**Wire-free robotic lawn mower**

**Who and why**
- Owners of family gardens who don't want to bury a boundary wire, or trim along walls by hand afterwards.
- Middle-priced: cost matters, but so do looks and a quiet, dependable machine.

**Goals**
- Keeps 700 m² mown, finishing a full pass within a day, recharging included.
- Leaves at most 40 mm uncut along a wall, on at least one side.
- Cutting height set by the machine itself, at least from 25 to 55 mm.
- Climbs 40% slopes.
- Lawns are uneven: a hump under the machine must not jam or damage it.

**Limits**
- At most 700 mm long, 480 mm wide and 300 mm high.
- At most 15 kg; one person carries it.

**Power**
- Uses our 18 V garden pack: 4.6 Ah, 76 × 104 × 43 mm, 0.75 kg.
- Mows for 1.8 hours per charge, at 45 W average draw.
- Fits our dock: two sprung pins, 30 mm apart and 85 mm above the lawn, facing the machine's tail, 3 A.

**Environment and safety**
- Lives outdoors all season and is hosed clean: IP56.
- Robotic mower safety to EN 50636-2-107: stops by hand, when lifted and on touching an obstacle; fingers stay clear of moving blades.

**Volume and making**
- 30,000 a year.
- We mould plastic garden machines. We wind no motors and build no cells.
- Final assembly is by hand with power screwdrivers. Dealers service it with ordinary tools.

The designer's answer:

**What the lawn asks of the wheels**

I size everything at the 15 kg limit, a weight of 147 N. A 40% slope (21.8°) pulls back with 55 N, and rolling on grass adds about a tenth of the load, 14 N. On wheels of 112 mm radius that is 69 N × 0.112 m = 7.7 N·m, or 3.9 N·m for each of two wheels.

At 0.47 m/s a 220 mm cut covers 0.22 × 0.47 × 3600 = 370 m² an hour before overlap and turns. Two charges a day leave ample reserve for 700 m².

**Two driven wheels and two casters**

Four driven wheels would grip better, but they add two motors and scrub the turf in every turn. I drive two large rear wheels, 353 mm apart, and carry the nose on two 93 mm casters. The battery hangs low behind the axle, where its weight presses on the driven wheels.

**Reaching the wall**

The obvious way to cut near a wall is to shift the main cutter sideways. To leave 40 mm, a 220 mm cutter in its 240 mm guard would have to sit 60 mm off centre, as the wheels' trim stands 210 mm out. It then clears the wheel only if its axis is at least 184 mm ahead of the axle, and clears the swinging caster only if it is at most 129 mm ahead. Both can't hold.

So the main disc stays central, 145 mm ahead of the axle, and a small second cutter works on the right, ahead of the wheel. Its blades reach 197 mm from the centre line and the guard's outermost face 222 mm, which leaves 25 mm. Its inner reach, 107 mm, overlaps the main cut at 110 mm.

**Blades that give way**

A rigid bar blade would pass every stone's blow to a small motor. Three thin stainless blades, 35 × 18 × 0.6 mm, pivot on the disc and swing back instead. At 2,800 rpm their tips run at 0.11 × 293 = 32 m/s. A freely turning disc below them slides on the grass. The edge cutter carries two of the same blades, so the owner buys one kind of spare. A comb with 8 mm slots encloses it: grass enters, a 12 mm test finger doesn't.

**A deck that rises and floats**

Vertical slides would clog with wet clippings. Two moulded arms, 80 mm between pins, form a parallelogram; swinging 14.5° either way moves the deck 40 mm, from a 20 to a 60 mm cut. The edge cutter hangs from the same deck, so both always cut at one height.

An M8 screw moves a nut whose pin lifts the upper arm from below. With some 2 kg of deck the pin carries 20 N × 80/52 = 31 N. That takes about 0.03 N·m at the screw, against 0.2 N·m from the worm gear motor. The 3° thread holds without power. The arm only rests on the pin, so a hump pushes the deck up and it falls back by itself. At the 60 mm cut it can rise 7 mm before it meets the tub, and more at lower cuts.

**Motors inside the wheels**

Motors in the chassis would take the room beside the deck's well and need turning seals in the dry compartment's wall. In the hubs, the chassis sees only a fixed axle with an O-ring. A gearless hub would have to give 3.9 N·m, but a stator that fits gives 1.1. A planetary stage with fixed planets (sun 18 teeth, ring 84) multiplies by 4.67 to 5.1 N·m, or 4.5 after losses, and 9 at peak. Acetal planets run between sintered steel gears.

Landing on one wheel at three times the machine's weight puts 441 N at 50 mm from the axle's bracket. The hollow 13 mm section there sees 22,000 / 200 mm³ = 110 MPa, and the 10 mm neck inside the hub about as much; stainless 303 yields only at about 240 MPa. The motor lead runs through the axle's 6.8 mm bore.

The caster stems are stressed hardest. I estimate 300 N at a sharp step, still to be tested: 300 × 71.5 mm / 50 mm³ = 430 MPa. Soft stainless would bend, so they are 8 mm hard-drawn spring wire, with a strength of over 1,000 MPa.

**Feeling an obstacle and stopping**

At 0.47 m/s, 15 kg carries 1.7 J. The bumper moves 15 mm against two springs that rise together from 19 to 116 N and take 1.0 J. The wheels must brake away the rest, about 43 N over that travel. Down a 40% slope it takes 55 N more, and sensing uses up travel: grip and delay are to be worked out, and the speed cut if they fall short. A magnet on the bumper reports the knock; magnets on the caster stems report lifting, because a stem drops 3 mm when its wheel hangs. Lifting only the tail leaves the casters loaded and the blades turning, so the axle brackets need load sensors that stop the machine too, at a threshold found by test.

The red stop button on top carries two magnets, each facing its own sensor. Only the field of a button at rest means run, so a press, a lost magnet or a broken wire all stop the machine.

**Keeping a hosed machine dry**

All boards sit in one tub with one lid. A 4 mm silicone cord between them is squeezed by a quarter and held by 18 screws. The battery has its own hatch with the same cord. Apart from those of the hubs and the battery, leads leave the tub through split glands that close round finished cables, so no plug is fitted on the line. The deck motor's lead has a loop for the lift. A membrane vent evens out pressure.

The two charging contacts are nickel-plated brass plates under the tail, 30 mm apart and from 72 to 98 mm above the lawn, so the dock's pins may miss by 13 mm in height.

**Materials and processes at 30,000 a year**

This volume pays for moulds, so nearly every large piece is injection moulded. Tub, lid, hatch and deck are PP with 30% glass, mostly 3 to 3.5 mm thick, for stiffness. Arms, blade discs and the edge cutter's housing are glass-filled PA6, which is stronger. Outer panels are ASA, coloured through, because it stands sunlight without paint. Moulding asks for leaning walls, even thickness, thin ribs and cored screw bosses.

Hub shells are die-cast aluminium with their bearing seats turned, the steel gears are sintered, and blades are stamped, hardened and ground. Motors, battery, stereo camera, satellite antenna and computing module are bought.

**Assembly and service**

Wheels, casters, deck, lid and top are built and tested as units. Caster bushes and charging contacts go into the tub first, then the deck and lift, wheels and casters, boards, lid, battery, outer panels, and last the blades and edge cutter. Most panel screws go in from below, out of sight.

Six screws free the battery. Two holes in the sliding disc let a key reach the main blades. Three screws and a plug release the edge cutter, and four screws hold a whole wheel with its bracket, though its plug lies in the tub, under the lid.

**Check against the brief**

- Size: met, 625 × 432 × 266 mm over bumper, edge guard and stop button.
- Mass: met as drawn, 13.4 of 15 kg; the brakes and sensors still missing may add 1.6 kg at most.
- 700 m² a day: met by calculation, as two runs cover 1,330 m² and the recharge between them takes some 4.6 / 3 = 1.5 hours; real overlap to be tested.
- Wall strip: 25 mm on the right with the guard right at the wall. As a touch must stop the mower, it has to aim 7.5 mm off, and steering may stray by 7.5 mm either way. Even a corrected satellite fix can err by 10 mm or more, so the camera must guide it along the wall that closely; to be tested.
- Cutting height: met, 20 to 60 mm.
- 40% slope: torque met, 3.9 of 4.5 N·m; grip on wet grass to be tested.
- Humps: to be tested; 7 mm of free rise at the highest cut is little. Ending the lift at the 55 mm asked for would give 12 mm; more needs a higher floor and well in the tub.
- 1.8 hours at 45 W: to be tested. The pack holds 82.8 Wh and the task needs 81, so nothing is kept for ageing. A worn pack will fall short: does the buyer accept a shorter run then, or a larger pack? Computer, camera and lights take 10 W, which leaves 35 W for all motors and the brakes they still need.
- Pack: met, its bay takes 76 × 104 × 43 mm.
- Dock: met in spacing and height. The plates lie 30 mm inside the tail's edge, so the pins' reach must be checked, and the plates moved back if it is short.
- IP56 and EN 50636-2-107: to be tested. Stopping is missed so far when the tail is lifted, when a side or the tail touches and on a slope. Fingers can't pass the comb, but the deck's wall ends only 4 mm below the main blades, and at the front, where the grass comes in, some 14 mm above them: the reach under it must be worked out, and wall or skirts deepened if a finger gets there.
- Price: not costed.
- Noise and life: not shown; to be measured on samples.

Two weak spots must go. The bumper senses from ahead, not from the side or from behind, though the mower backs onto its dock: both flanks and the tail need touch sensors that stop the mower, and keeping the right flank off the wall leaves steering only 7.5 mm either way. There is no friction brake, so after a press of the stop button, or with the power off, the shorted motors let the mower creep down a slope, perhaps onto a child. Each hub needs a spring-applied brake that holds 55 N × 0.112 m / 2 = 3.1 N·m at the wheel, at a cost in room and battery charge.

A third stays open: a square kerb is hard for the casters: at 35 mm they need a push of 3.9 times their load, more than the wheels can give from standstill. They must grow, unless the buyer rules out such kerbs; that answer isn't in yet.

**Lifted tail, touched side or tail, parked on a slope**

The model that follows has none of these three cures yet, and each holds up its release. So do the questions about the pack and the kerbs, as they may call for a larger bay and larger casters.

design.py (build123d, millimetres) builds the pieces and their assembly, and ends with product, the parts list, where each made piece names the folder of its shop programs. Its other words: bodies: what moves as one, the first standing still; joins: how the copies of a body hold; joints: a tree, each at 0 in the pose drawn; stops: copies that meet at the end of a range; loops: pins that close a linkage; couples: gears, screws, belts and cables; followers: pushed along until they touch; rolls: how it runs on the floor; springs: their two ends; cables: drawn only; order: each copy with the way it comes from, and how far; show: about six seconds of the product at work; along: threaded on before the wire is fixed; yearly: how many are made in a year; spec: the ratings, loads, sizes and flows of such a product; drives: what moves each axis; tolerances: datums, sizes and fits that matter, by piece. Part 1 of 4:

FILE: design.py
"""Wire-free robotic lawn mower with edge module. x forward from the rear axle, y to the left, z up from the lawn."""
import math
from functools import cache

from build123d import *


SKIN = 3  # wall of the outer panels
WALL = 3.5  # wall of the chassis mouldings
DRAFT, SHUT_OFF = 1.5, 3.2  # lean of walls, and of edges along which the halves of a mould shut on each other
SKIN_R, WALL_R, OUTER_R, ROOT_R = SKIN / 2, WALL / 2, 4.5, 0.8  # inside corners of panels and of the chassis, the outside of the latter, and the roots of ribs
SEAM = 0.5  # gap between neighbouring panels
FAR = 260  # beyond every panel, across the mower
BOSS_D, PILOT_D, CLEAR_D = 8.6, 3.2, 4.6  # for 3.9 mm screws in plastic
SMALL_BOSS_D, SMALL_PILOT_D, SMALL_CLEAR_D = 6.4, 2.4, 3.4  # for 2.9 mm screws
SIDES = (1, -1)  # left, right

# Plan of the nose at the bumper's widest line; the band, light strip and apron are set in from it
NOSE = [(456, 0, 300), (404, 192, 150), (100, 192, 0)]

# Bumper: levels (z, offset from the plan, rake); heights hold at NOSE_X, and the creases rise toward the nose
NOSE_X, RAKE = 400, 2
BUMPER_END, BUMPER_TOP, BUMPER_LIP, BUMPER_CREASE = 260, 125, -30, 73
BUMPER_OUTSIDE = [(42, -2.3), (59, -1.8, RAKE), (BUMPER_CREASE, 0, RAKE), (BUMPER_CREASE + 2, -0.03, RAKE), (112, -4, RAKE), (BUMPER_TOP, -22)]
BUMPER_INSIDE = [(40, -3.9), (BUMPER_CREASE, -4.3, RAKE), (110.3, -7, RAKE), (BUMPER_TOP - SKIN, -23.2)]
BUMPER_SIDE = [(BUMPER_END, 67.7, 0), (BUMPER_END + 0.6, 45, 0), (280, 45, 0), (310, 49, 0), (390, 50, 0), (393, 59.8, 0), (470, 62.5, 0), (470, 140, 0), (331, 140, 0), (272, 104, 0), (BUMPER_END + 2.1, 104, 0)]  # the ends lean by SHUT_OFF
TEETH, TOOTH_PITCH, TOOTH_TIP, TOOTH_T, TOOTH_DEPTH = 18, 15, 51, 1.5, -16
TRAY, TRAY_Z, BUMPER_TRAVEL = (272, 416, 34.5), 108, 15  # spring tray behind the nose; springs and braking stop the mower within this travel
TRAY_GUSSET = [(390, TRAY_Z + 1, 0), (432, 68, 0), (432, 116.5, 0), (420, BUMPER_TOP - 1.5, 0), (390, BUMPER_TOP - 1.5, 0)]
MIDDLE_GUIDES, END_GUIDES = [(285, 0, TRAY_Z), (365, 0, TRAY_Z)], [(329, 141, BUMPER_TOP - SKIN)]  # x, y and underside at each slot
GUIDES = MIDDLE_GUIDES + END_GUIDES
GUIDE_SLOT = (BUMPER_TRAVEL + BOSS_D + 0.8, 11)  # the bumper floats, so that a knock on one corner swings it about the other; the slots' round ends stop and centre it
SPRING_Y, SPRING_Z, SPRING_D, SPRING_WIRE, SPRING_X = 24, TRAY_Z + 9.7, 13, 1.5, (374.6, 412.6)
SPRING_CAGE_X, SPRING_CAGE_GAP, SPRING_LUG = SPRING_X[0] - 1, 6.6, (13, 3)  # the tray's shoulders hold each spring until the tub's lug picks it up
MAGNET, MAGNET_SEAT_D = (8, 4), 8.1  # of the bumper and the stop button

# Nose band and light strip
BAND_SET, BAND_END = -32.5, 262
BAND_SIDE = [(BAND_END, 120, 0), (470, 120, 0), (470, 150.6, 0), (390, 147.8, 0), (305, 140.8, 0), (BAND_END + 1, 140, 0)]
BAND_SCREWS = [(384, 62), (283, 148)]
STRIP_Z, STRIP_END, STRIP_LEDGE = 137, 298, 2.2
STRIP_OUTSIDE = [(-4.6, -26.8), (-3, -24.8), (0, -23.6), (1.2, -23.63), (3, -25), (4.8, -29)]
STRIP_INSIDE = [(-6, -28), (STRIP_LEDGE, -28.2)]

# Body shell: each rib runs from the foot of the cowl (x, y, z) to the outer crease (x, y, z), with its bulge and the crease's radius
SHELL_RIBS = [((85, 137, 215), (85, 187, 189), 3, 10), ((135, 131, 210), (135, 187, 183), 3, 10), ((185, 125, 202), (185, 186, 176), 3, 10),
              ((228, 120, 194), (233, 182, 165), 3, 8), ((262, 116, 186), (275, 175, 153), 3, 5), ((292, 110, 180), (315, 168, 145.6), 3, 1.2),
              ((322, 98, 174), (357, 150, 148.4), 3, 1.2), ((353, 78, 168), (393, 115, 151.2), 2, 1.2), ((377, 44, 164), (414, 62, 152), 1, 1.2), ((385, 0, 163), (421, 0, 152.2), 1, 1.2)]
SHELL_UNDER = [(40, 60, 0), (480, 60, 0), (480, 151.4, 0), (390, 148.5, 200), (295, 141, 25), (262, 107, 35), (138, 107, 20), (133.3, 188.8, 10), (40, 268.4, 0)]  # the rear edge leans by SHUT_OFF
SHELL_POSTS = [(193, 149, 176), (256, 149, 157), (397, 0, 143)]  # x, y, seat

# Cowl: the black wall under the hood, with the camera pod at its front; its plan holds at COWL_Z
COWL_Z, POD_X, TAIL_X, COWL_Y, COWL_FOOT = 150, 385, -171, 139, 165
COWL_KINK, COWL_CORNER = (55, COWL_Y), (324, 108)
COWL = [(POD_X, 66, 8), (356, 73, 12), (*COWL_CORNER, 45), (*COWL_KINK, 120), (TAIL_X, COWL_Y, 85)]
COWL_SCREWS, TAIL_SCREWS = [(228, 138)], [(TAIL_X - 1.3, 72)]
HOOD_SCREWS, HOOD_BOSS = [(325, 90.5), (235, 106.5), (130, 118.5), (-50, 127), (TAIL_X + 12, 0)], 15
VENTS, VENT_W, VENT_RIM = [((268, 205), (283, 186.5)), ((281, 202), (293, 186.5)), ((292, 199), (302, 186.5))], 5, 0.7
POD_SEAM_X, POD_SEAM_DEEP = 349.5, 0.5  # runs down from each fin's tip
SAIL = [(68, 243.6, 0), (96, 220.7, 0), (140, 211.2, 200), (208, 199.9, 400), (277, 184.4, 1), (247, 220.2, 16), (147, 236.6, 500)]
SAIL_FACE = [(73.6, 239.4, 0), (96.2, 220.9, 0), (140, 211.4, 200), (208, 200.1, 400), (270, 186.2, 1), (244.5, 216.3, 13), (146.5, 232.6, 500)]
SAIL_T, SAIL_PEGS, PEG_D, PEG_L = 4.2, [(160, 220), (250, 200)], 4, 4.5  # the pegs stand in holes of the cowl
FIN = [(284, 108, 0), (322, 98, 0), (346, 74, 0), (354, 82, 2), (359, 129, 12), (286, 115, 2)]
FIN_AT, FIN_SLOPE, FIN_T = (288, 202.2), 12.5, 3.6
FIN_TENONS = [(299, 317, 99, 113, 7), (336, 349, 72, 97, FIN_T)]  # x and y of the tongues that pass the cowl's wall, and the height of their slots; the hood closes the first

# Hood: x, height on the centre line, height at the edge, half width
HOOD_ROWS = [(-215, 196, 176, 137), (-170, 226, 204, 137), (-120, 246, 228, 137), (-55, 256.5, 244, 137), (25, 260, 249.5, 137), (147, 255.5, 241, 127),
             (243, 242, 224.5, 116), (288, 231.5, 211.5, 111), (325, 220, 201, 106), (355, 209, 191, 102), (415, 190, 176, 100)]
POD_TOP, POD_FLAT, POD_FOOT, HOOD_SPAN, HOOD_LAP = 225, 46, 78, 162, 0.8
STOP_X, STOP_SIZE, STOP_TOP, STOP_FLOOR, STOP_TRAVEL = 66, (34, 82), 265.5, 243, 5
STOP_LEG_Y, STOP_MAGNET_Y, STOP_MAGNET_Z = 14, 30, 235.5  # 20 mT at the Hall sensors, 85 mT when pressed; only 10 to 40 means run
STOP_CHAMFER = 0.5  # on the button's rim, which comes down beside the rounded corner of its well
STOP_SPRING_D, STOP_SPRING_WIRE, STOP_SPRING_L = 10, 0.9, STOP_TOP - 2.6 - STOP_FLOOR
PANEL_AT, PANEL_SLOPE, PANEL_SIZE, PANEL_DEEP, PANEL_RIM = (152, 251.2), 5, (84, 84), 3.6, 5
RAIN_AT, RAIN_FLOOR, RAIN_PITCH = (88, -82), 250.5, 11
RAIN_DISH, RAIN_DRAIN, RAIN_DRAIN_D = (14, 30, 6.5, RAIN_AT[0], RAIN_AT[1] - 3), (RAIN_AT[0], RAIN_AT[1] - 12.5), 5  # the drain is at the dish's low side

# Camera bezel: a hexagon about the middle of the pod's face
CAMERA_Z, LENS_PITCH, LENS_UP, LENS_D, LAMP = 192, 66, 6.5, 12, (-14, 66, 5)
BEZEL = [(43, -25.5, 6), (60.5, 0, 6), (47, 25.5, 8)]
BEZEL_DEEP, BEZEL_SLOPE, BEZEL_BACK, CAMERA_BACK, CAMERA_SCREW = 7, 6.5, 9.5, 17, 14

# Wheel arch, on the side of the cowl
ARCH = [(132, 90, 0), (132, 188, 12), (65, 245, 30), (-62, 245.5, 60), (-116, 208, 40), (-135.5, 151, 0)]
ARCH_UNDER = [(200, 40, 0), (200, 105, 0), (124, 105, 0), (-199, 188, 0), (-199, 40, 0)]  # cuts off the roof's ends and the flange; it leans by SHUT_OFF
ARCH_W, ARCH_T, ARCH_HUB_R, ARCH_FLARE, ARCH_REBATE = 54, 3.6, 72, 0.7, 237
ARCH_TAPER = [(-25, ARCH_W + 1, 0), (-25, 80, 0), (-150, 80, 0), (-150, 7, 0), (-90, 26, 0)]
ARCH_STEP_R, ARCH_STEP_H, ARCH_STEP_ENDS = 121, 8, (35, 140)  # the curved rib over the tyre
ARCH_SCREWS = [(-66, 196), (-15, 216), (36, 196)]

# Edge guard: its rim and its face, seen from the right
GUARD_Y, GUARD_DEEP, GUARD_PROUD = -203, 17, 1.4
GUARD_RIM = [(63, 57, 2), (76, 48.5, 2), (110, 48.5, 2), (121, 34, 2), (298, 34, 2), (309, 89, 2), (287, 106, 3), (85, 106, 24)]
GUARD_FACE = [(88, 62, 2), (93, 50.5, 2), (121, 50.5, 2), (132, 36, 2), (283, 36, 2), (291, 82, 2), (281, 89, 3), (100, 89, 20)]
GUARD_STRIPE = [(174, 50, 0), (189, 50, 0), (196, 63, 8), (305, 63, 0), (305, 70, 0), (183, 70, 12)]
GUARD_RIBS = [[(196, 56.5, 0), (300, 56.5, 0), (300, 61, 0), (199, 61, 0)], [(207, 50, 0), (299, 50, 0), (299, 54.5, 0), (210, 54.5, 0)]]
GUARD_CREASE, GUARD_STEP, GUARD_LEAN = 49.4, 1, 9  # below its crease the face steps back and leans in
GUARD_SCREWS, GUARD_NOTCH = [(x, z) for x in (146, 244) for z in (58, 80)], (178, 225, 4)  # the edge cutter sinks through the notch
SKIRT, SKIRT_Z, SKIRT_TONGUE = (135, 244, 124, 191), 45, (266, 184)  # left side; the bumper's end slides over the tongue

# Drive wheel: along its axle from the mower's centre line
AXLE_Z, LUG_R, TREAD_R, DRUM_R = 112, 112, 106, 101.5
WHEEL_IN, WHEEL_OUT, WEB_Y = 154, 199, 192
LUGS, LUG_TOP, LUG_ROOT, LUG_PHASE = 15, 3.6, 8, -92
RING_R, RING_BEVEL_R, RING_BORE_R, BEAD_R = 93.6, 67, 58, 50
GATE_FLAT = 0.5  # on the ring's rim, so that the gate's stub keeps clear of the tyre
CROSS_R, CROSS_TIP, CROSS_ROOT, CROSS_Y, BAR_Y, CROSS_TURN = 77, 15.5, 25.5, 206, 210, -47
BADGE_D, MARK_R, MARK = 24, 57, (12, 4.5)
CAP_SCREW_R, WHEEL_SCREW_R, WHEEL_RIBS = 69, 37, 12

# Caster: swivel, trail and wheel
CASTER_X, CASTER_Y, TRAIL, CASTER_R, CASTER_W, CASTER_FLAT_R = 318, 100, 24, 46.5, 44, 36
CASTER_SCREW_R, CASTER_NOTCHES, CASTER_BEARINGS, MOULDED_SEAT_D = 25, 18, (-21, -3), 21.92
STEM_D, STEM_BEND, STEM_OFFSET, STEM_RUN_Z, STEM_TOP, STEM_END = 8, 16, 42, 99, 155, 9
CASTER_SWEEP = 73  # kept free round each swivel
TOWER_Z, TOWER_D, CASTER_DROP, TOWER_CAP = (119, 143), 17, 3, (16.6, 1, 24)  # the cap's bore, wall and length
TOWER_SLEEVE, TOWER_GUSSETS, TOWER_GUSSET_R = (17.6, 22.4, 113), 6, 32  # bore, outside and rim of the sleeve round the stem's collar; its gussets spread a knock on the caster into the apron

# Tub and lid: the sealed room's rim, the floors, and the well that the deck rises into
ROOM = [(372, 60, 30), (344, 116, 20), (-150, 116, 62)]
FLOOR_Z, APRON_Z, RIM_Z, LID_Z, STEP_X, DECK_WELL, WELL_Z = 100, 125.5, 142, 145, 236, (8, 200, 43), 186
APRON_REAR = [(134, 159.5, 0), (134, 135, 5), (30, 135, 3), (24, 121, 3), (-24, 121, 3), (-30, 135, 3), (-180, 135, 85)]
LID_SCREWS = [(382, 30), (365, 97), (290, 126), (200, 126), (115, 126), (40, 126), (-50, 126), (-139, 105), (-160, 46)]
DOME, DOME_Z, NOSE_DOME, NOSE_DOME_Z, BLISTER_Z = (-125, 212, 92), 230, (190, 352, 62), 172, 161.5
SEAL_D, GROOVE_W, GROOVE_WALL = 4, 5.2, 2.2
LID_GLANDS, VENT_AT, WELL_GLAND = [(322, 0), (252, 30), (252, -30), (292, 38)], (292, -38), (176, 0)
GLAND_D, GLAND_H, GLAND_THREAD, GLAND_HOLE, VENT_HOLE, LEAD_D = 20, 11, 11, 20.3, 12.3, 5  # M20 split glands close round finished leads, whose plugs pass the hole
INLINE_PLUG, PLUG_GRIP = (11, 48), 9  # passes the axle's bore in the tub
COWL_UNDER = [(-260, 100, 0), (440, 100, 0), (440, 156, 0), (368, 156, 0), (340, COWL_FOOT, 0), (-80, COWL_FOOT, 0), (-100, APRON_Z + WALL, 0), (-260, APRON_Z + WALL, 0)]
FLOOR_RIBS_X, APRON_RIBS_X = (40, 85, 130, 175), (150, 214)
GRIP_Y, GRIP_Z = 61, 108  # the carrying grip: a lip under the tail, with 25 mm for the fingers behind it

# Battery, its hatch, and the charging contacts
BAY, BAY_Z, BATTERY, BATTERY_LEAD = (-112, -24, 62), 50, (76, 104, 43), (-37, 0)
BATTERY_PAD = (50, 90, 5)
HATCH_SCREWS, HATCH_Z = [(-14, 36), (-68, 72), (-122, 36)], 90
CONTACT_X, CONTACT_Y, CONTACT_W, CONTACT_T, CONTACT_FOOT, CONTACT_LEG, CONTACT_HOLES = -150, 15, 20, 1, 29, 28, (-142, -131)  # holes for the fixing screw and the post
CONTACT_FINS, SEAL_WASHER_T = [0, 29], 1
POST_D, POST_L, POST_THREAD, POST_GLAND = 8, 15, 6, (10.4, 2)  # a solid brass post carries the current through the floor; its O-ring lies in this counterbore
RING_TERMINAL_HOLE = 4.3  # hole in the ring
RING_TERMINAL_B = 8  # ring's outer diameter
RING_TERMINAL_T = 0.75  # ring thickness
RING_TERMINAL_F = 7  # from the stud's axis to the sleeve
RING_TERMINAL_H = 10  # sleeve length
RING_TERMINAL_BARREL = 3.3  # barrel's outer diameter; its bore is BARREL - 2 T
RING_TERMINAL_BARRELL = 4.8  # barrel length
RING_TERMINAL_SLEEVE = 4.3  # sleeve diameter before crimping

# Boards: middle, size, screws from the middle, and plugs from the middle
BOARD_T = 1.6
DRIVE_AT, DRIVE_SIZE, DRIVE_SCREWS = (-72, 0, 117), (106, 164), [(47, 76), (-47, 76), (47, 22), (-47, 22)]
DRIVE_PLUGS = {"left hub": (46, 50), "right hub": (46, -50), "blade": (12, 75), "edge": (12, -75), "battery": (46, 0), "charger": (-46, 0),
               "lift": (-24, 75), "computer": (-24, -75), "sensors": (-46, 42), "stop": (-46, 61), "top": (-46, -48), "strip": (-46, -32)}
SENSOR_AT, SENSOR_SIZE, SENSOR_SCREWS, SENSOR_PLUG = (338, 0, 138), (18, 192), [(0, 72), (0, 14)], (0, 40)
BUMPER_MAGNET_Z, BUMPER_HALL_X = BUMPER_TOP - 1 - MAGNET[1], 5
STOP_BOARD_AT, STOP_BOARD_SIZE, STOP_BOARD_SCREWS, STOP_PLUG = (STOP_X, 0, DOME_Z - WALL - 1.5), (30, 96), [(0, 42)], (-8.5, 26)
COMPUTER_AT, COMPUTER_SIZE, COMPUTER_SCREWS = (281, 0, 138), (76, 100), [(33, 45), (-33, 45)]
ANTENNA_AT, ANTENNA_D, ANTENNA_SCREWS = (-55, 0, DOME_Z - WALL - 14), 90, [(0, 38)]

# Hub motor, along the axle from the centre line: planets on fixed pins between a sun on the rotor and a ring in the shell
MODULE, SUN, PLANET, ANNULUS, PLANETS, PLANET_W, BACKLASH = 1, 18, 33, 84, 3, 8, 0.16
PLANET_R, GEAR_Y, ANNULUS_D = MODULE * (SUN + PLANET) / 2, (172, 180.3), 93
FOOT_Y, FOOT_T, FOOT_W, FOOT_TOP, FOOT_BORE = (70, 117.7, 126.5), 5, 64, 123.5, 13  # the axle's bracket: inner edge of its foot, and both faces of its upright
FOOT_SCREWS, FOOT_GRIP = [(12, 77), (-12, 77), (24, 106), (-24, 106)], 11
SEAL_Y, INNER_BEARING_Y, ROTOR_BEARING_Y, OUTER_BEARING_Y, COLLAR_Y, STATOR_SEAT_Y = 129.7, 135, 158, 190.5, 142.25, 151  # the collar leaves the hub 0.25 of end play
# where each diameter starts, and its lead-in (deep, long): for the tub, the bracket's knurl, the lip seal and bearing, the collar, the stator, the rotor and the outer bearing
AXLE_STEPS = [(109, 12.4, 0.6, 1.2), (FOOT_Y[1], FOOT_BORE + 0.04, 0.32, 1), (FOOT_Y[2], 15, 0.55, 1.7), (COLLAR_Y, 18, 0, 0), (STATOR_SEAT_Y, 12, 0.3, 0.3), (ROTOR_BEARING_Y, 10, 0.3, 0.3), (OUTER_BEARING_Y, 8, 0.3, 0.3)]
AXLE_END, AXLE_BORE, AXLE_BORE_END, AXLE_PORT, AXLE_PORT_W = OUTER_BEARING_Y + 7, 6.8, 149, (146, 147.5), 6
AXLE_HOLE, AXLE_PAD_Y, AXLE_SEAL_Y, AXLE_GROOVE = 12.7, 111, 113.9, (9.5, 2.7)
CARRIER_Y, CARRIER_HUB, CARRIER_FLAT, CARRIER_BORE = (180.5, 186.5), (17, OUTER_BEARING_Y - 0.3), 4.1, (9.98, 4.09)  # pressed on a square
HUB_FACE_Y, HUB_BORE_D, HUB_FLANGE_D, HUB_SCREW_R, HUB_SCREWS, HUB_NOSE_D = 146, 97, 118, 54.5, 6, 29
ORING_Y, ORING_GROOVE = 149, (94.7, 2.1)
COVER_CHAMFER = 0.7  # cast on the flange's open edge
STOCK = 0.5  # on the faces of castings and sinterings that are turned
SEAT_GRIP = 0.014  # a light press, near N7, for the bearings whose outer ring turns
COVER_SEAT_R, SHELL_SEAT_R, SUN_SEAT_R = ((d - SEAT_GRIP) / 2 for d in (28, 22, 19))
# Turned contours (r, z), each from its lead-in to its shoulder
SHELL_BORE = [(HUB_BORE_D / 2 + 0.5, HUB_FACE_Y), (HUB_BORE_D / 2, HUB_FACE_Y + 0.9), (HUB_BORE_D / 2, HUB_FACE_Y + 7), (HUB_BORE_D / 2 - 1.2, HUB_FACE_Y + 8)]
SHELL_RING_SEAT = [(ANNULUS_D / 2 + 0.5, GEAR_Y[0] - 2), (ANNULUS_D / 2, GEAR_Y[0] - 1), (ANNULUS_D / 2, GEAR_Y[1]), (ANNULUS_D / 2 - 2, GEAR_Y[1])]
SHELL_BEARING_SEAT = [(11.5, WEB_Y - 3), (11.4, OUTER_BEARING_Y), (SHELL_SEAT_R, OUTER_BEARING_Y + 0.7), (SHELL_SEAT_R, OUTER_BEARING_Y + 7), (8, OUTER_BEARING_Y + 7)]
COVER_SEATS = [(14.5, COLLAR_Y + 0.75), (COVER_SEAT_R, COLLAR_Y), (COVER_SEAT_R, INNER_BEARING_Y), (12.4, INNER_BEARING_Y), (11.96, INNER_BEARING_Y - 0.8), (11.96, SEAL_Y), (8, SEAL_Y)]
COVER_SPIGOT = [(HUB_BORE_D / 2 - 0.6, HUB_FACE_Y + 6.5), (HUB_BORE_D / 2 - 0.03, HUB_FACE_Y + 5.5), (HUB_BORE_D / 2 - 0.03, HUB_FACE_Y), (HUB_FLANGE_D / 2 + 1, HUB_FACE_Y)]
SUN_SEAT = [(9.8, ROTOR_BEARING_Y), (SUN_SEAT_R, ROTOR_BEARING_Y + 0.4), (SUN_SEAT_R, ROTOR_BEARING_Y + 10), (7.8, ROTOR_BEARING_Y + 10), (7.2, ROTOR_BEARING_Y + 10.3), (5, ROTOR_BEARING_Y + 10.3)]
SUN_BOSS_D, SUN_BORE_D = 25, 10.8
STATOR_D, STATOR_Y, ROTOR_D, ROTOR_Y, ROTOR_DISC_Y, ROTOR_SEAT_D = 68, (151.5, 163.5), 80, (150, 170), 166.5, 75
RING_SEAT_D, RING_Y = ANNULUS_D + 0.1, (GEAR_Y[0] - 0.5, GEAR_Y[1])

# Deck, drawn at the 60 mm cut, and its parallelogram
DECK_X, CUT_Z, CUT_D, LIFT = 145, 60, 220, 40
DECK_Z, DECK_R, DECK_WALL_Z, CUP_R, CUP_TOP, CUP_SCREWS = 84.5, 120, 56, 28.5, 142, [(0, 34.5)]
CUP_VENT_D, CUP_VENT_R, CAP_VENT_R, CAP_HOLE = 6, 25.2, 19, 20
ARM_X, ARM_L, ARM_Z, ARM_W, ARM_H, ARM_BAR, ARM_WEB, PIVOT_D = 27, 80, (104, 148), 55.8, 14, 4, 3, 6
ARM_UP, ARM_FLOAT = math.degrees(math.asin(LIFT / 2 / ARM_L)), 5.2  # pushed up beyond that, the deck meets the tub
DECK_PIVOT_X = ARM_X + ARM_L * math.cos(math.radians(ARM_UP))
CHEEK_Y, CHEEK_T, BRACKET_SCREWS, BRACKET_X = 28, 4.2, [(22, 35), (78, 35)], (14, 53, 86)  # its back, the end of its plate, the end of its cheeks
ARM_WEBS, ARM_RIBS = [(7, 31), (62, 72)], (10, 24, 66)
SCREW_X, SCREW_END, SCREW_PITCH, NUT_W, NUT_H, NUT_PIN_AHEAD, NUT_PIN, NUT_BOSS = 70, 113, 1.25, 13, 14, 9, (6, 65), (11, 28)
NUT_REACH = SCREW_X + NUT_PIN_AHEAD - ARM_X
NUT_TRAVEL = 2 * NUT_REACH * math.tan(math.radians(ARM_UP))
NUT_Z = ARM_Z[1] + NUT_TRAVEL / 2 - (ARM_H + NUT_PIN[0]) / 2 / math.cos(math.radians(ARM_UP))  # the upper arm only lies on the nut's pin, and swings up off it over a hump
SCREW_COLLAR_Z = NUT_Z + NUT_H / 2 + 1
LIFT_MOTOR_SCREWS = [(62, 20), (92, 20)]
BLADE, BLADE_HOLE, BLADE_BACK, BLADE_BEVEL = (35, 18, 0.6), 5.3, 9, 15  # the common 35 x 18 x 0.6 pivoting blade, on an M4 shoulder screw
BLADE_R, DISC_R, DISC_Z, DISC_HUB_Z, DISC_SCREW_R = CUT_D / 2 - BLADE[0] + BLADE_BACK, 96, 61.2, 72, 19
INSERT_D, INSERT_L, INSERT_FLANGE = 5.6, 6.4, (7.1, 0.6)  # the hole for a flanged M4 heat-set insert, whose knurl is 6.3 across
HUB_TOP, SET_SCREW_Z, SHAFT_END, SLIDE_BEARING_Z, SLIDE_R, SLIDE_Z, SLIDE_T = 83.5, 80, 72, 58, 93, 51.6, 3.2
SLIDE_RIBS, SLIDE_RIB = 12, [(22, 63), (55, 58)]  # radius and height of each rib's crest, at both ends
HUB_HOLE, KEEPER_R, BLADE_ACCESS_D = 4.3, 14.5, 11
DISC_HUB_BORE = [(4.4, HUB_TOP), (4.01, HUB_TOP - 0.4), (4.01, SHAFT_END), (3.3, SHAFT_END)]
BLADE_MOTOR, BLADE_MOTOR_SCREW_R = (52, 48), 19

# Edge cutter: it hangs under a lobe of the deck, so it cuts at the deck's height, floats with it and overlaps its swath
EDGE_AT, EDGE_PLATE_Z, EDGE_R, EDGE_WALL, EDGE_BLADE_R, EDGE_DISC_R = (200, -152), 76, 53.3, 2.6, 19, 25
EDGE_MOTOR, EDGE_MOTOR_SCREW_R, EDGE_SHAFT, EDGE_LEAD = (36, 34), 12.5, 12.8, (251, -128)
EDGE_REACH, EDGE_TURN = math.hypot(EDGE_AT[0] - DECK_X, EDGE_AT[1]), math.degrees(math.atan2(EDGE_AT[1], EDGE_AT[0] - DECK_X))
LOBE_R, LOBE_SCREW_R, LOBE_SCREW_TURNS = 38, 31, (0, 140, 220)
COMB_Z, COMB_BAR, COMB_SLOT, COMB_SLOTS, COMB_SLOT_TOP, COMB_SCREW_R, COMB_SCREW_TURNS = (49.5, 55), 3, 8, 8, 70, 58.5, (56, 180, 222)  # slots too narrow for a finger
# The edge guard's bracket, and the side skirt opposite, hang on bosses under the tub
EDGE_TOP, EDGE_SEAT, HANGER_T, EDGE_BOSSES = 101, 104, 4, [(146, -128), (146, -153), (236, -153)]
HANGER_X, HANGER_WINDOW, HANGER_WALL, HANGER_ARCH = (129, 244), (152, 226, -178), (50, 254), (170, 233, 89)  # its flange, the window for the motor and its lead, the wall's foot and front end, the cutter's arch


def tan(degrees):
    return math.tan(math.radians(degrees))


def polar(r, degrees):
    return r * math.cos(math.radians(degrees)), r * math.sin(math.radians(degrees))


def circle_of(r, count, start=0):
    return [polar(r, start + k * 360 / count) for k in range(count)]


def pairs(spots):
    """Each spot on the left, then its twin on the right."""
    return [(x, side * y, *rest) for x, y, *rest in spots for side in SIDES if y or side > 0]


def both(half):
    """A whole outline from its left half, which runs from front to rear."""
    return [*half, *((x, -y, r) for x, y, r in reversed(half) if y)]


def box(x0, x1, y0, y1, r=0):
    return [(x0, y0, r), (x1, y0, r), (x1, y1, r), (x0, y1, r)]


def shifted(corners, off, closed=True):
    """Corners (x, y, radius), counter-clockwise, moved outward by off."""
    out, points = [], [Vector(c[0], c[1]) for c in corners]
    for k, (p, corner) in enumerate(zip(points, corners)):
        a, b = (p - points[k - 1]).normalized(), (points[(k + 1) % len(points)] - p).normalized()
        if not closed:
            a, b = (b if k == 0 else a), (a if k == len(points) - 1 else b)
        q = p + Vector(a.Y + b.Y, -a.X - b.X) * (off / (1 + a.dot(b)))
        out.append((q.X, q.Y, corner[2] and max(corner[2] + off * math.copysign(1, a.cross(b).Z), 0.3)))
    return out


def eased(corners, least):
    """The corners, none of them sharper than that radius."""
    return [(x, y, max(r, least)) for x, y, r in corners]


def outline(corners, off=0):
    """A closed wire of lines and corner arcs."""
    corners = shifted(corners, off)
    points, turns = [Vector(x, y) for x, y, _ in corners], []
    for k, (p, (_, _, r)) in enumerate(zip(points, corners)):
        a, b = (points[k - 1] - p).normalized(), (points[(k + 1) % len(points)] - p).normalized()
        half = math.acos(a.dot(b)) / 2
        turns.append((p + a * (r / math.tan(half)), p + (a + b).normalized() * (r / math.sin(half) - r), p + b * (r / math.tan(half))) if r else (p,))
    edges = []
    for turn, following in zip(turns, turns[1:] + turns[:1]):
        edges += [Edge.make_three_point_arc(*turn)] if len(turn) > 1 else []
        edges.append(Edge.make_line(turn[-1], following[0]))
    return Wire(edges)


def stack(corners, *levels):
    """A solid through one outline at several levels (z, outward offset, and a rake about the nose if it has one)."""
    return Solid.make_loft([Pos(NOSE_X, 0, z) * Rot(0, -sum(rake), 0) * Pos(-NOSE_X, 0) * outline(corners, off) for z, off, *rake in levels], ruled=True)


def drafted(corners, z0, z1, off=0, draft=DRAFT):
    """The outline holds at z0, and narrows toward z1."""
    return stack(corners, (z0, off), (z1, off - abs(z1 - z0) * tan(draft)))


def across(corners, y0=-FAR, y1=FAR, off=0):
    """A side outline (x, z), run across the mower."""
    return Solid.extrude(Pos(0, y0) * (Plane.XZ * Face(outline(corners, off))), (0, y1 - y0, 0))


def turned(points):
    """A section (r, z, and a corner radius if it has one), revolved about z."""
    return Solid.revolve(Plane.XZ * Face(outline([(*p, 0)[:3] for p in points])), 360, Axis.Z)


def pin(x, y, d, z0, z1, draft=0.75):
    """A boss or a cored hole: d across at z0, narrowing toward z1."""
    at, high = Plane((x, y, z0), x_dir=(1, 0, 0), z_dir=(0, 0, z1 - z0)), abs(z1 - z0)
    return Solid.make_cone(d / 2, d / 2 - high * tan(draft), high, at) if draft else Solid.make_cylinder(d / 2, high, at)


def rod(x, y, d, z0, z1):
    return pin(x, y, d, z0, z1, 0)


def slot(a, b, w):
    """Corners of a round-ended bar from a to b."""
    along = (Vector(*b) - Vector(*a)).normalized() * (w / 2)
    side = Vector(-along.Y, along.X)
    return [(p.X, p.Y, w * 0.48) for p in (Vector(*a) - along - side, Vector(*b) + along - side, Vector(*b) + along + side, Vector(*a) - along + side)]


def rib(a, b, t, z0, z1):
    """A rib from a to b: t thick at its crest z1, thicker at its root z0."""
    return drafted([(x, y, 0) for x, y, _ in slot(a, b, t)], z1, z0, draft=-0.6)


def boss(x, y, root, top, small=False):
    """A screw boss: its post, and the cored hole from its top down to the wall."""
    d, pilot = (SMALL_BOSS_D, SMALL_PILOT_D) if small else (BOSS_D, PILOT_D)
    return pin(x, y, d, top, root, -0.6), pin(x, y, pilot, top, root + math.copysign(0.8, top - root), 0.55)


def between(rows, x):
    """The rest of a table's row at x, on a curve that never overshoots."""
    k = max(i for i in range(len(rows) - 1) if rows[i][0] <= x or i == 0)
    h, t, out = rows[k + 1][0] - rows[k][0], (x - rows[k][0]) / (rows[k + 1][0] - rows[k][0]), []
    for c in range(1, len(rows[0])):
        rates = [(b[c] - a[c]) / (b[0] - a[0]) for a, b in zip(rows, rows[1:])]
        slopes = [rates[0], *(2 * p * q / (p + q) if p * q > 0 else 0 for p, q in zip(rates, rates[1:])), rates[-1]]
        out.append((1 + 2 * t) * (1 - t) ** 2 * rows[k][c] + t * (1 - t) ** 2 * h * slopes[k] + t * t * (3 - 2 * t) * rows[k + 1][c] + t * t * (t - 1) * h * slopes[k + 1])
    return out


def hood_z(x, y):
    """Height of the hood's crown, with the pod's roof rising out of it."""
    middle, edge, half = between(HOOD_ROWS, x)
    s = abs(y) / half
    crown = edge + (middle - edge) * (1 - 0.55 * s * s - 0.45 * s**6 if s < 1 else -3.8 * (s - 1))
    rise = POD_TOP - (y / POD_FLAT) ** 2 - crown
    flank = min(max((POD_FOOT - abs(y)) / (POD_FOOT - POD_FLAT), 0), 1)
    ahead = min(max((x - 240) / 50, 0), 1)
    return crown + (rise + math.hypot(rise, 2)) / 2 * flank * flank * (3 - 2 * flank) * ahead


def under_hood(x, y, depth):
    return hood_z(x, y) - depth * math.hypot(1, (hood_z(x + 3, y) - hood_z(x - 3, y)) / 6, (hood_z(x, y + 3) - hood_z(x, y - 3)) / 6)


@cache
def dome(depth, other):
    """What lies between the hood's crown, sunk by depth, and a second depth, or a level (over 100)."""
    stations = [-215, -190, -160, -125, -85, -40, 10, 60, 110, 155, 195, 230, 258, 282, 303, 323, 343, 363, 385, 410]
    half = [0, 20, 36, 45, 52, 58, 64, 70, 77, 86, 98, 112, 126, 142, HOOD_SPAN]
    ys = [-y for y in half[:0:-1]] + half
    sections = []
    for x in stations:
        curve = lambda d: Edge.make_spline([(x, y, under_hood(x, y, d)) for y in ys], parameters=[y - ys[0] for y in ys])
        top = curve(depth)
        rest = curve(other) if other < 100 else Edge.make_line((x, ys[0], other), (x, ys[-1], other))
        sections.append(Wire([top, Edge.make_line(top @ 1, rest @ 1), rest, Edge.make_line(rest @ 0, top @ 0)]))
    return Solid.make_loft(sections)


@cache
def shoulder(depth, thick=0):
    """The shell's wall from that depth, round the nose from side to side; without a thickness, all that lies under it."""
    ribs = [((xi, -yi, zi), (xo, -yo, zo), *rest) for (xi, yi, zi), (xo, yo, zo), *rest in SHELL_RIBS[:-1]] + SHELL_RIBS[::-1]
    sections = []
    for (xi, yi, zi), (xo, yo, zo), bulge, r in ribs:
        way = Vector(xo - xi, yo - yi)
        run = way.length
        path = [(run + (zo - 90) * tan(DRAFT), 90, 0), (run, zo, r), (run / 2, (zi + zo) / 2 + bulge, run * 1.2), (-16, zi + (zi - zo - 2 * bulge) * 16 / run, 0)]
        rest = shifted(path, -depth - thick, False)[::-1] if thick else [(-26, 90, 0)]
        sections.append(Plane((xi, yi, 0), x_dir=way, z_dir=way.cross(Vector(0, 0, 1))) * outline(shifted(path, -depth, False) + rest))
    return Solid.make_loft(sections)


def cowl_body(off, z0=COWL_Z, z1=290):
    return stack(both(COWL), *((z, off - (z - COWL_Z) * tan(DRAFT)) for z in (z0, z1)))


def wall_plane(a, b):
    """The cowl's leaning outer face over the run from a to b of its plan: x along it, y up, z out."""
    along = Vector(b[0] - a[0], b[1] - a[1]).normalized()
    return Plane((a[0], a[1], COWL_Z), x_dir=along, z_dir=Vector(along.Y, -along.X, tan(DRAFT))).location


def hexagon(half):
    return [*half, *((-u, v, r) for u, v, r in reversed(half))]


def guard_body(off, rim=0, least=0):
    """The edge guard's form, its corners eased, then grown by off; x along the mower, y up, z out from its rim."""
    foot, face = eased(GUARD_RIM, least), eased(GUARD_FACE, least)
    return Solid.make_loft([Pos(0, 0, rim) * outline(foot, off), Pos(0, 0, 3 + off / 3) * outline(foot, off - 0.1), Pos(0, 0, GUARD_DEEP + off) * outline(face, off * 0.85)], ruled=True)


def gear_outline(teeth, tip, root, thicker):
    """Involute teeth of 20 degrees, one of them on +x."""
    pitch = MODULE * teeth / 2
    base = pitch * math.cos(math.radians(20))
    involute = lambda r: math.degrees(math.sqrt(r * r - base * base) / base - math.acos(base / r))
    half = lambda r: math.degrees((math.pi * MODULE / 2 + thicker) / 2 / pitch) + involute(pitch) - involute(max(r, base))
    radii, edges = (pitch - root, pitch - root / 4, pitch + tip), []
    for k in range(teeth):
        a = k * 360 / teeth
        rising, falling = ([polar(r, a + side * half(r)) for r in radii] for side in (-1, 1))
        edges += [Edge.make_three_point_arc(*rising), Edge.make_line(rising[2], falling[2]), Edge.make_three_point_arc(*falling[::-1]),
                  Edge.make_line(falling[0], polar(radii[0], a + 360 / teeth - half(radii[0])))]
    return Face(Wire(edges))


def cut_teeth(teeth):
    return gear_outline(teeth, MODULE, 1.25 * MODULE, -BACKLASH)


def annulus_gaps():
    return gear_outline(ANNULUS, 1.25 * MODULE, 0.8 * MODULE, BACKLASH)


def oblong(length, width, r, x=0, y=0):
    return box(x - length / 2, x + length / 2, y - width / 2, y + width / 2, r)


def centred(x0, x1, half, r):
    return box(x0, x1, -half, half, r)


def about(at, spots):
    return [(at[0] + x, at[1] + y) for x, y in spots]


def hoop(corners, middle, t, root, crest):
    """A wall that follows an outline at the offset middle: t thick at its root, drafted on both faces."""
    thin = abs(crest - root) * tan(0.75)
    past = math.copysign(0.01, crest - root)
    return stack(corners, (root, middle + t / 2), (crest, middle + t / 2 - thin)) - stack(corners, (root - past, middle - t / 2), (crest + past, middle - t / 2 + thin))


def screw_bosses(spots, root, top, small=False):
    """Adds screw bosses with their cored holes to the piece in hand."""
    posts, holes = zip(*(boss(x, y, root, top, small) for x, y in spots))
    add(posts)
    add(holes, mode=Mode.SUBTRACT)


def holes(spots, d, z0, z1):
    add([rod(x, y, d, z0, z1) for x, y in spots], mode=Mode.SUBTRACT)


def inside_corners(shape, longer=0):
    """The edges at which two faces meet in a hollow angle."""
    sides = {}
    for face in shape.faces():
        for edge in face.edges():
            sides.setdefault(edge, []).append((face.normal_at(edge @ 0.5), edge % 0.5))
    return ShapeList(edge for edge, (a, *others) in sides.items() if edge.length > longer and any(a[0].cross(b[0]).dot(a[1]) < -0.3 for b in others))


def rounded(solid, radius, end=-1):
    """The solid with the edges of its top face rounded, or (end = 0) of its bottom face."""
    return solid.fillet(radius, solid.faces().sort_by(Axis.Z)[end].edges())


def towers(spots, foot, seat):
    """Adds hollow posts that take a screw from below, its head under their top."""
    add([pin(x, y, 14, seat, foot + 1, -0.75) for x, y in spots])
    add([pin(x, y, 8.8, seat - SKIN, foot - 0.1, -0.75) for x, y in spots], mode=Mode.SUBTRACT)
    holes(spots, CLEAR_D, seat - SKIN - 1, seat + 1)


def hood_seat(x, y):
    return round(under_hood(x, y, SKIN) - HOOD_BOSS)


POD = wall_plane((POD_X, 0), (POD_X, 1)) * Pos(0, CAMERA_Z - COWL_Z)
FLANK = wall_plane((0, -COWL_Y), (1, -COWL_Y)) * Pos(0, -COWL_Z)
SHOULDER = wall_plane((COWL_KINK[0], -COWL_KINK[1]), (COWL_CORNER[0], -COWL_CORNER[1])) * Pos(-COWL_KINK[0], -COWL_Z)


def twin(place):
    """Where the mirrored copy of a piece goes, if that piece is mirrored in its own y-z plane."""
    at, x, z = place.position, place.x_axis.direction, place.z_axis.direction
    return Plane((at.X, -at.Y, at.Z), x_dir=(-x.X, x.Y, -x.Z), z_dir=(z.X, -z.Y, z.Z)).location


PANEL = Pos(PANEL_AT[0], 0, PANEL_AT[1]) * Rot(0, PANEL_SLOPE, 0)
STRIP = Pos(NOSE_X, 0, STRIP_Z) * Rot(0, -RAKE, 0) * Pos(-NOSE_X, 0)
FINS = Pos(FIN_AT[0], 0, FIN_AT[1]) * Rot(0, FIN_SLOPE, 0) * Pos(-FIN_AT[0], 0)
GUARD = Pos(0, GUARD_Y) * Rot(90, 0, 0)
LOBE = Rot(0, 0, EDGE_TURN) * Pos(EDGE_REACH, 0)
LOBE_SCREWS, COMB_SCREWS = [polar(LOBE_SCREW_R, EDGE_TURN + a) for a in LOBE_SCREW_TURNS], [polar(COMB_SCREW_R, a) for a in COMB_SCREW_TURNS]
RAIN = about(RAIN_AT, pairs([(0, RAIN_PITCH / 2)]))


# ---------------------------------------------------------------- outer panels


def make_hood():
    well, pocket, dish = oblong(*STOP_SIZE, 9, STOP_X), oblong(*PANEL_SIZE, 16), oblong(*RAIN_DISH)
    with BuildPart() as hood:
        add(dome(0, SKIN) & cowl_body(HOOD_LAP))
        # wells for the stop button, the key panel and the rain sensor
        wells = [stack(well, (STOP_FLOOR - SKIN, 2.8), (257.5, 3.2)), PANEL * stack(pocket, (-SKIN, 2), (1.4, 2.8)), stack(dish, (RAIN_FLOOR - SKIN, 0.6), (262, 9.4))]
        bosses = [pin(x, y, BOSS_D, hood_seat(x, y), 262, -0.6) for x, y in pairs(HOOD_SCREWS)]
        add(wells[:2])
        fillet(inside_corners(hood), SKIN_R)
        add((Compound(wells[2:] + bosses) - dome(SKIN / 2, 310)).solids())
        add([rounded(stack(well, (STOP_FLOOR, 0.4), (270, 1)), ROOT_R, 0), PANEL * stack(pocket, (0, 0), (12, 1.7)), stack(dish, (RAIN_FLOOR, -1), (262, 6))], mode=Mode.SUBTRACT)
        add(pin(STOP_X, 0, STOP_SPRING_D - 2.4, STOP_FLOOR, STOP_FLOOR + 2, 5))
        holes(pairs([(STOP_X, STOP_LEG_Y)]), SMALL_BOSS_D + 1.2, STOP_FLOOR - 4, STOP_FLOOR + 1)
        holes(pairs([(STOP_X, STOP_MAGNET_Y)]), 12.6, STOP_FLOOR - 4, STOP_FLOOR + 1)
        holes([(PANEL_AT[0], 0)], INLINE_PLUG[0] + 2, PANEL_AT[1] - 6, PANEL_AT[1] + 2)
        holes(RAIN, 3.2, RAIN_FLOOR - 4, RAIN_FLOOR + 1)
        holes([RAIN_DRAIN], RAIN_DRAIN_D, RAIN_FLOOR - 4, RAIN_FLOOR + 1)
        add([pin(x, y, PILOT_D, hood_seat(x, y), hood_seat(x, y) + HOOD_BOSS - 1, 0.5) for x, y in pairs(HOOD_SCREWS)], mode=Mode.SUBTRACT)
    return hood.part


def cowl_cups(grow, below):
    """Blocks inside the cowl's top edge that the hood's bosses sit in."""
    return [drafted(oblong(14.4, 14.4, 4, x, y), hood_seat(x, y) - below, 270, grow, -1) for x, y in pairs(HOOD_SCREWS)]


def cowl_piercings(side, out=COWL_Y + 1):
    """The vents with their rims, the arch's screw holes, and the seats of the shoulder panel's pegs and the fin's tongues, on one side."""
    span = lambda y: sorted((side * y, side * out))
    vents = [across(slot(a, b, VENT_W), *span(102)) + (across(slot(a, b, VENT_W + 2 * VENT_RIM), *span(102)) - cowl_body(-VENT_RIM)) for a, b in VENTS]
    screws = [bore_across(x, z, CLEAR_D, *span(132)) for x, z in ARCH_SCREWS]
    pegs = [bore_across(at.X, at.Z, PEG_D + 0.4, *span(-at.Y - SKIN)) for at in ((SHOULDER * Pos(x, z, -SKIN / 2)).position for x, z in SAIL_PEGS)]
    tongues = [FINS * across(box(x0, x1, 0, high), *span(y0 - 0.5), 0.15) for x0, x1, y0, _, high in FIN_TENONS]
    return vents + screws + pegs + tongues

def make_cowl():
    foot = APRON_Z + WALL
    with BuildPart() as cowl:
        add(cowl_body(0, 120))
        add(cowl_body(-SKIN, 115, 295), mode=Mode.SUBTRACT)
        add([cup & cowl_body(-1) for cup in cowl_cups(0, SKIN)])
        add(dome(SKIN + SEAM, 310), mode=Mode.SUBTRACT)
        add([pin(x, y, BOSS_D + 1, hood_seat(x, y), 272, -1) for x, y in pairs(HOOD_SCREWS)], mode=Mode.SUBTRACT)
        add([rod(x, y, CLEAR_D, hood_seat(x, y) - 4, hood_seat(x, y) + 1) for x, y in pairs(HOOD_SCREWS)], mode=Mode.SUBTRACT)
        add(across(COWL_UNDER), mode=Mode.SUBTRACT)
        # feet: a boss on a tab on each side under the shell, two bosses at the tail
        add([drafted(oblong(18, 30, 6, x, y - math.copysign(8, y)), COWL_FOOT, COWL_FOOT + SKIN) - cowl_body(-1) for x, y in pairs(COWL_SCREWS)])
        add([pin(x, y, BOSS_D, COWL_FOOT + 12, COWL_FOOT + 1, -1) for x, y in pairs(COWL_SCREWS)])
        add([pin(x, y, PILOT_D - 0.1, COWL_FOOT, COWL_FOOT + 13, -0.55) for x, y in pairs(COWL_SCREWS)], mode=Mode.SUBTRACT)
        add([pin(x, y, BOSS_D, foot, foot + 14, 1) for x, y in pairs(TAIL_SCREWS)])
        add([pin(x, y, PILOT_D, foot, foot + 12, 0.5) for x, y in pairs(TAIL_SCREWS)], mode=Mode.SUBTRACT)
        add([*cowl_piercings(1), *cowl_piercings(-1), POD * stack(hexagon(BEZEL), (-SKIN - 1, -1.4), (1, -1))], mode=Mode.SUBTRACT)
        add(drafted(oblong(0.6, 180, 0, POD_SEAM_X), COWL_Z + 1, 215, draft=-0.55) - cowl_body(-POD_SEAM_DEEP), mode=Mode.SUBTRACT)
    return cowl.part


def make_body_shell():
    with BuildPart() as shell:
        add(shoulder(0, SKIN))
        add([across(SHELL_UNDER), cowl_body(SEAM, COWL_Z, 230)], mode=Mode.SUBTRACT)
        add(shoulder(SKIN / 2) & Compound([pin(x, y, BOSS_D, seat, seat + 30, -0.6) for x, y, seat in pairs(SHELL_POSTS)]))
        add([pin(x, y, PILOT_D, seat, seat + 12.5, 0.5) for x, y, seat in pairs(SHELL_POSTS)], mode=Mode.SUBTRACT)
    return shell.part


def make_right_sail():
    with BuildPart() as sail:
        add(Solid.make_loft([outline(SAIL), Pos(0, 0, 1) * outline(SAIL, -0.05), Pos(0, 0, SAIL_T) * outline(SAIL_FACE)], ruled=True))
        add([pin(x, z, PEG_D, 0, -PEG_L, 3) for x, z in SAIL_PEGS])
    return sail.part


def make_left_sail():
    return mirror(make_right_sail(), Plane.YZ)


def make_left_fin():
    with BuildPart() as fin:
        add(stack(FIN, (0, -1), (FIN_T / 3, 0), (FIN_T, -1.4)))
        add(FINS.inverse() * cowl_body(0.1), mode=Mode.SUBTRACT)
        add([drafted(box(*tongue, 1), FIN_T, 0) for *tongue, _ in FIN_TENONS])
    return fin.part


def make_right_fin():
    return mirror(make_left_fin(), Plane.XZ)


def arch_wall(depth, thick=0):
    """The arch's roof from that depth; without a thickness, all that lies under it."""
    ends = lambda off: shifted(ARCH, off - depth, False) + (shifted(ARCH, off - depth - thick, False)[::-1] if thick else [])
    return Solid.make_loft([outline(ends(0)), Pos(0, 0, ARCH_W) * outline(ends(ARCH_FLARE))], ruled=True)


def under_arch():
    return drafted(ARCH_UNDER, -1, ARCH_W + 1, -tan(SHUT_OFF), -SHUT_OFF)


def make_right_arch():
    with BuildPart() as arch:
        add(arch_wall(0, ARCH_T))
        add(stack(shifted(ARCH, -1, False), (0, 0), (SKIN, 0)))
        fillet(inside_corners(arch, 20), SKIN_R)
        step = turned([(ARCH_STEP_R - 1.2, 1), (ARCH_STEP_R + 1.2, 1), (ARCH_STEP_R + 0.9, ARCH_STEP_H), (ARCH_STEP_R - 0.9, ARCH_STEP_H)])
        add(Pos(0, AXLE_Z) * (step & drafted([(0, 0, 0), *((*polar(3 * ARCH_STEP_R, a), 0) for a in (ARCH_STEP_ENDS[0], 90, ARCH_STEP_ENDS[1]))], 0, ARCH_STEP_H + 1, draft=30)))
        add([pin(x, z, BOSS_D, 12, 1, -1) for x, z in ARCH_SCREWS])
        fillet(inside_corners(arch, 20), ROOT_R)
        add([under_arch(), rod(0, AXLE_Z, 2 * ARCH_HUB_R, -1, 5)], mode=Mode.SUBTRACT)
        add([across(ARCH_TAPER, 0, 300), stack(box(-100, 100, ARCH_REBATE, 260), (-1, 0), (HOOD_LAP + 0.3, 0))], mode=Mode.SUBTRACT)
        add([pin(x, z, PILOT_D - 0.1, 0, 13, -0.55) for x, z in ARCH_SCREWS], mode=Mode.SUBTRACT)
    return arch.part


def make_left_arch():
    return mirror(make_right_arch(), Plane.YZ)


def make_camera_bezel():
    shape, eyes = hexagon(BEZEL), [(side * LENS_PITCH / 2, LENS_UP) for side in SIDES]
    with BuildPart() as bezel:
        add(stack(shape, (-BEZEL_BACK, -5), (-SKIN, -1.6), (0, -1.35)))
        add(stack(shape, (0, 0.4), (0.9, 0.38), (1.3, 0)))
        add(stack(shape, (-BEZEL_DEEP, -BEZEL_SLOPE - 0.4), (-BEZEL_DEEP + 1.6, -BEZEL_SLOPE), (1.4, -2.6)), mode=Mode.SUBTRACT)
        add([stack([(*about(eye, [spot])[0], 2) for spot in circle_of(11.5, 6)], (-BEZEL_DEEP - 1, -1), (-BEZEL_DEEP + 0.1, 0)) for eye in eyes], mode=Mode.SUBTRACT)
        holes(eyes, LENS_D + 0.6, -BEZEL_BACK - 1, -BEZEL_DEEP)
        add(stack(oblong(LAMP[1], LAMP[2], 2, 0, LAMP[0]), (-BEZEL_BACK - 1, -0.6), (-BEZEL_DEEP + 0.1, 0.6)), mode=Mode.SUBTRACT)
        screw_bosses([(side * CAMERA_SCREW, LENS_UP) for side in SIDES], -BEZEL_BACK + 1, -CAMERA_BACK, small=True)
    return bezel.part


def make_camera_window():
    with BuildPart() as window:
        add(drafted(hexagon(BEZEL), -BEZEL_DEEP, -BEZEL_DEEP + 1.5, -BEZEL_SLOPE - 0.55))
    return window.part


def make_stop_button():
    cap, rim = oblong(*STOP_SIZE, 9), STOP_FLOOR + STOP_TRAVEL
    with BuildPart() as button:
        add(stack(cap, (rim, -STOP_CHAMFER), (rim + STOP_CHAMFER, 0), (STOP_TOP - 6, -0.3), (STOP_TOP - 1.2, -3), (STOP_TOP, -6)))
        add(stack(cap, (rim - 1, -2.2), (STOP_TOP - 7, -2.6), (STOP_TOP - 2.6, -5.5)), mode=Mode.SUBTRACT)
        fillet(inside_corners(button), SKIN_R)
        screw_bosses(pairs([(0, STOP_LEG_Y)]), STOP_TOP - 2, STOP_FLOOR - SKIN, small=True)
        add([pin(x, y, 10.6, STOP_MAGNET_Z, STOP_TOP - 2, -0.6) for x, y in pairs([(0, STOP_MAGNET_Y)])])
        fillet(inside_corners(button, 10), ROOT_R)
        add([pin(x, y, MAGNET_SEAT_D, STOP_MAGNET_Z, STOP_MAGNET_Z + MAGNET[1], 0.55) for x, y in pairs([(0, STOP_MAGNET_Y)])], mode=Mode.SUBTRACT)
        add([pin(x, y, 6.4, STOP_MAGNET_Z, STOP_TOP - 2.6, 0.5) for x, y in pairs([(0, STOP_MAGNET_Y)])], mode=Mode.SUBTRACT)
        add(pin(0, 0, STOP_SPRING_D - 2.4, STOP_TOP - 2.6, STOP_TOP - 4.6, 5))
    return button.part


def make_panel_frame():
    shape = oblong(*PANEL_SIZE, 16)
    with BuildPart() as frame:
        add(stack(shape, (0, -0.3), (PANEL_DEEP - 0.6, -0.4), (PANEL_DEEP, -1)))
        add(stack(shape, (-0.1, -PANEL_RIM), (1, -PANEL_RIM + 0.1), (PANEL_DEEP + 0.1, -2.2)), mode=Mode.SUBTRACT)
    return frame.part


def make_nose_band():
    foot = APRON_Z + WALL
    with BuildPart() as band:
        add(hoop(both(NOSE), BAND_SET - SKIN / 2, SKIN, foot, 152))
        add(across(BAND_SIDE), mode=Mode.INTERSECT)
        add([drafted(oblong(26 + 6 * (x > 300), 26, 5, x + 11 * (x > 300), y + math.copysign(7, y) * (x < 300)), foot, foot + 2.4) & drafted(both(NOSE), 120, 140, BAND_SET - 1) for x, y in pairs(BAND_SCREWS)])
        add([pin(x, y, BOSS_D, foot + 12, foot + 1, -1) for x, y in pairs(BAND_SCREWS)])
        add([pin(x, y, PILOT_D - 0.1, foot, foot + 13, -0.55) for x, y in pairs(BAND_SCREWS)], mode=Mode.SUBTRACT)
    return band.part


def make_light_strip():
    with BuildPart() as strip:
        add(stack(both(NOSE), *STRIP_OUTSIDE))
        add(stack(both(NOSE), *STRIP_INSIDE), mode=Mode.SUBTRACT)
        add(stack(both(NOSE), (0, BAND_SET + 0.05), (6, BAND_SET + 0.05)), mode=Mode.SUBTRACT)
        add(across([(STRIP_END, 0, 0), *box(STRIP_END + 0.4, 500, -20, 20)]), mode=Mode.INTERSECT)
    return strip.part


def bumper_tray(grow=0):
    return drafted(box(TRAY[0] - 10, TRAY[1], -TRAY[2], TRAY[2], 0), BUMPER_TOP, TRAY_Z + grow, -grow, 1)


def make_bumper():
    plan = both(NOSE)
    with BuildPart() as bumper:
        add(stack(plan, *BUMPER_OUTSIDE))
        add(stack(plan, *BUMPER_INSIDE), mode=Mode.SUBTRACT)
        fillet(inside_corners(bumper), SKIN)
        add(stack(plan, (100, BUMPER_LIP), (130, BUMPER_LIP)), mode=Mode.SUBTRACT)
        add(across(BUMPER_SIDE), mode=Mode.INTERSECT)
        # the comb: ribs that run down the inside and stand out under the nose
        reach = stack(plan, (TOOTH_TIP, -5.5), (58, -3.2), (BUMPER_CREASE, -3.2, RAKE), (111, -5.8, RAKE), (BUMPER_TOP - 1.5, -22.6)) - stack(plan, (40, TOOTH_DEPTH + 1), (130, TOOTH_DEPTH))
        reach -= [pin(x + BUMPER_TRAVEL, y, 2 * CASTER_SWEEP, TOOTH_TIP - 1, TRAY_Z + 30, 0.6) for x, y in pairs([(CASTER_X, CASTER_Y)])]
        reach += across(TRAY_GUSSET, -2 * TOOTH_PITCH, 2 * TOOTH_PITCH)  # the four middle ones run on under the tray, and carry a knock to the springs
        add(reach & Compound([rib((330, y), (450, y), TOOTH_T, 126, TOOTH_TIP - 1) for y in ((k - (TEETH - 1) / 2) * TOOTH_PITCH for k in range(TEETH))]))
        fillet(inside_corners(bumper, 30), ROOT_R)
        # spring tray and guide tabs
        add(bumper_tray() & across(box(TRAY[0], 500, 100, 130)))
        add(drafted(centred(TRAY[0] - 10, SPRING_X[1], TRAY[2] - SKIN - 0.4, 0), TRAY_Z + SKIN, BUMPER_TOP + 1, draft=-1), mode=Mode.SUBTRACT)
        fillet(inside_corners(bumper, 100), SKIN_R)
        fillet(inside_corners(bumper, 12).filter_by(lambda edge: edge.center().Z < TRAY_Z + 0.1 or abs(edge.center().X - TRAY[1]) < 1), ROOT_R)
        add([rib((SPRING_CAGE_X - 1.5, y), (SPRING_X[1], y), 1.8, TRAY_Z + 1, BUMPER_TOP - 1) for _, y in pairs([(0, SPRING_Y - SPRING_D / 2 - 1.4)])])
        add([drafted(oblong(2.4, 5, 0, SPRING_CAGE_X - 1.3, y + way * (SPRING_CAGE_GAP + 5) / 2), BUMPER_TOP - 1, TRAY_Z + 1, draft=-0.6) for _, y in pairs([(0, SPRING_Y)]) for way in SIDES])
        add([drafted(oblong(26 + BUMPER_TRAVEL, 40, 5, x + BUMPER_TRAVEL / 2, y + math.copysign(9, y)), BUMPER_TOP, z) & stack(plan, (110, -26), (130, -26)) for x, y, z in pairs(END_GUIDES)])
        add([stack(oblong(*GUIDE_SLOT, 0.48 * GUIDE_SLOT[1], x + BUMPER_TRAVEL / 2, y), (z - 1, 0), (z + SKIN + 1, 0)) for x, y, z in pairs(GUIDES)], mode=Mode.SUBTRACT)
        holes([SHELL_POSTS[-1][:2]], 9, TRAY_Z - 1, TRAY_Z + SKIN + 1)  # lets a driver through to the shell's screw
        add(pin(SENSOR_AT[0], 0, 11.6, BUMPER_TOP - 1, TRAY_Z + 1, -1))
        fillet(inside_corners(bumper, 25).filter_by(lambda edge: abs(edge.center().Y) < SPRING_Y - SPRING_D / 2 - 1.4), ROOT_R)
        add([pin(SENSOR_AT[0], 0, MAGNET_SEAT_D, BUMPER_TOP - 1, BUMPER_MAGNET_Z, 0.55), pin(SENSOR_AT[0], 0, 6.4, BUMPER_TOP - 3, TRAY_Z + SKIN, 1)], mode=Mode.SUBTRACT)
    return bumper.part


def make_side_skirt():
    (x0, x1, y0, y1), (tip, inset) = SKIRT, SKIRT_TONGUE
    wall = [(x0, y1 - 3.8, 0), (x1 - 4, y1 - 3.8, SKIN_R + 0.5), (x1 - 4, inset - 3.4, 1), (tip, inset - 3.4, 1), (tip, inset, 1), (x1, inset, SKIN_R), (x1, y1, 1), (x0, y1, 1)]
    flange = [(x0, y0, 4), (x1, y0, 4), (x1, inset - 2, 0), (x1 - 2, y1 - 2, 0), (x0, y1 - 2, 0)]
    with BuildPart() as skirt:
        add([drafted(wall, EDGE_SEAT, SKIRT_Z, draft=0.65), drafted(flange, EDGE_SEAT, EDGE_TOP, draft=0.65)])
        fillet(inside_corners(skirt, 20), SKIN_R)
        add([drafted([(x - 1, y1 - 14, 0), (x + 1, y1 - 14, 0), (x + 1, y1 - 2, 0), (x - 1, y1 - 2, 0)], SKIRT_Z + 12, EDGE_TOP + 1, draft=-0.55) for x in (x0 + 12, (x0 + x1) / 2, x1 - 16)])
        fillet(inside_corners(skirt, 20), ROOT_R)
        holes([(x, -y) for x, y in EDGE_BOSSES], CLEAR_D, EDGE_TOP - 1, EDGE_SEAT + 1)
        holes([SHELL_POSTS[0][:2], *COWL_SCREWS], 9, EDGE_TOP - 1, EDGE_SEAT + 1)  # let a driver through to the screws above
    return skirt.part
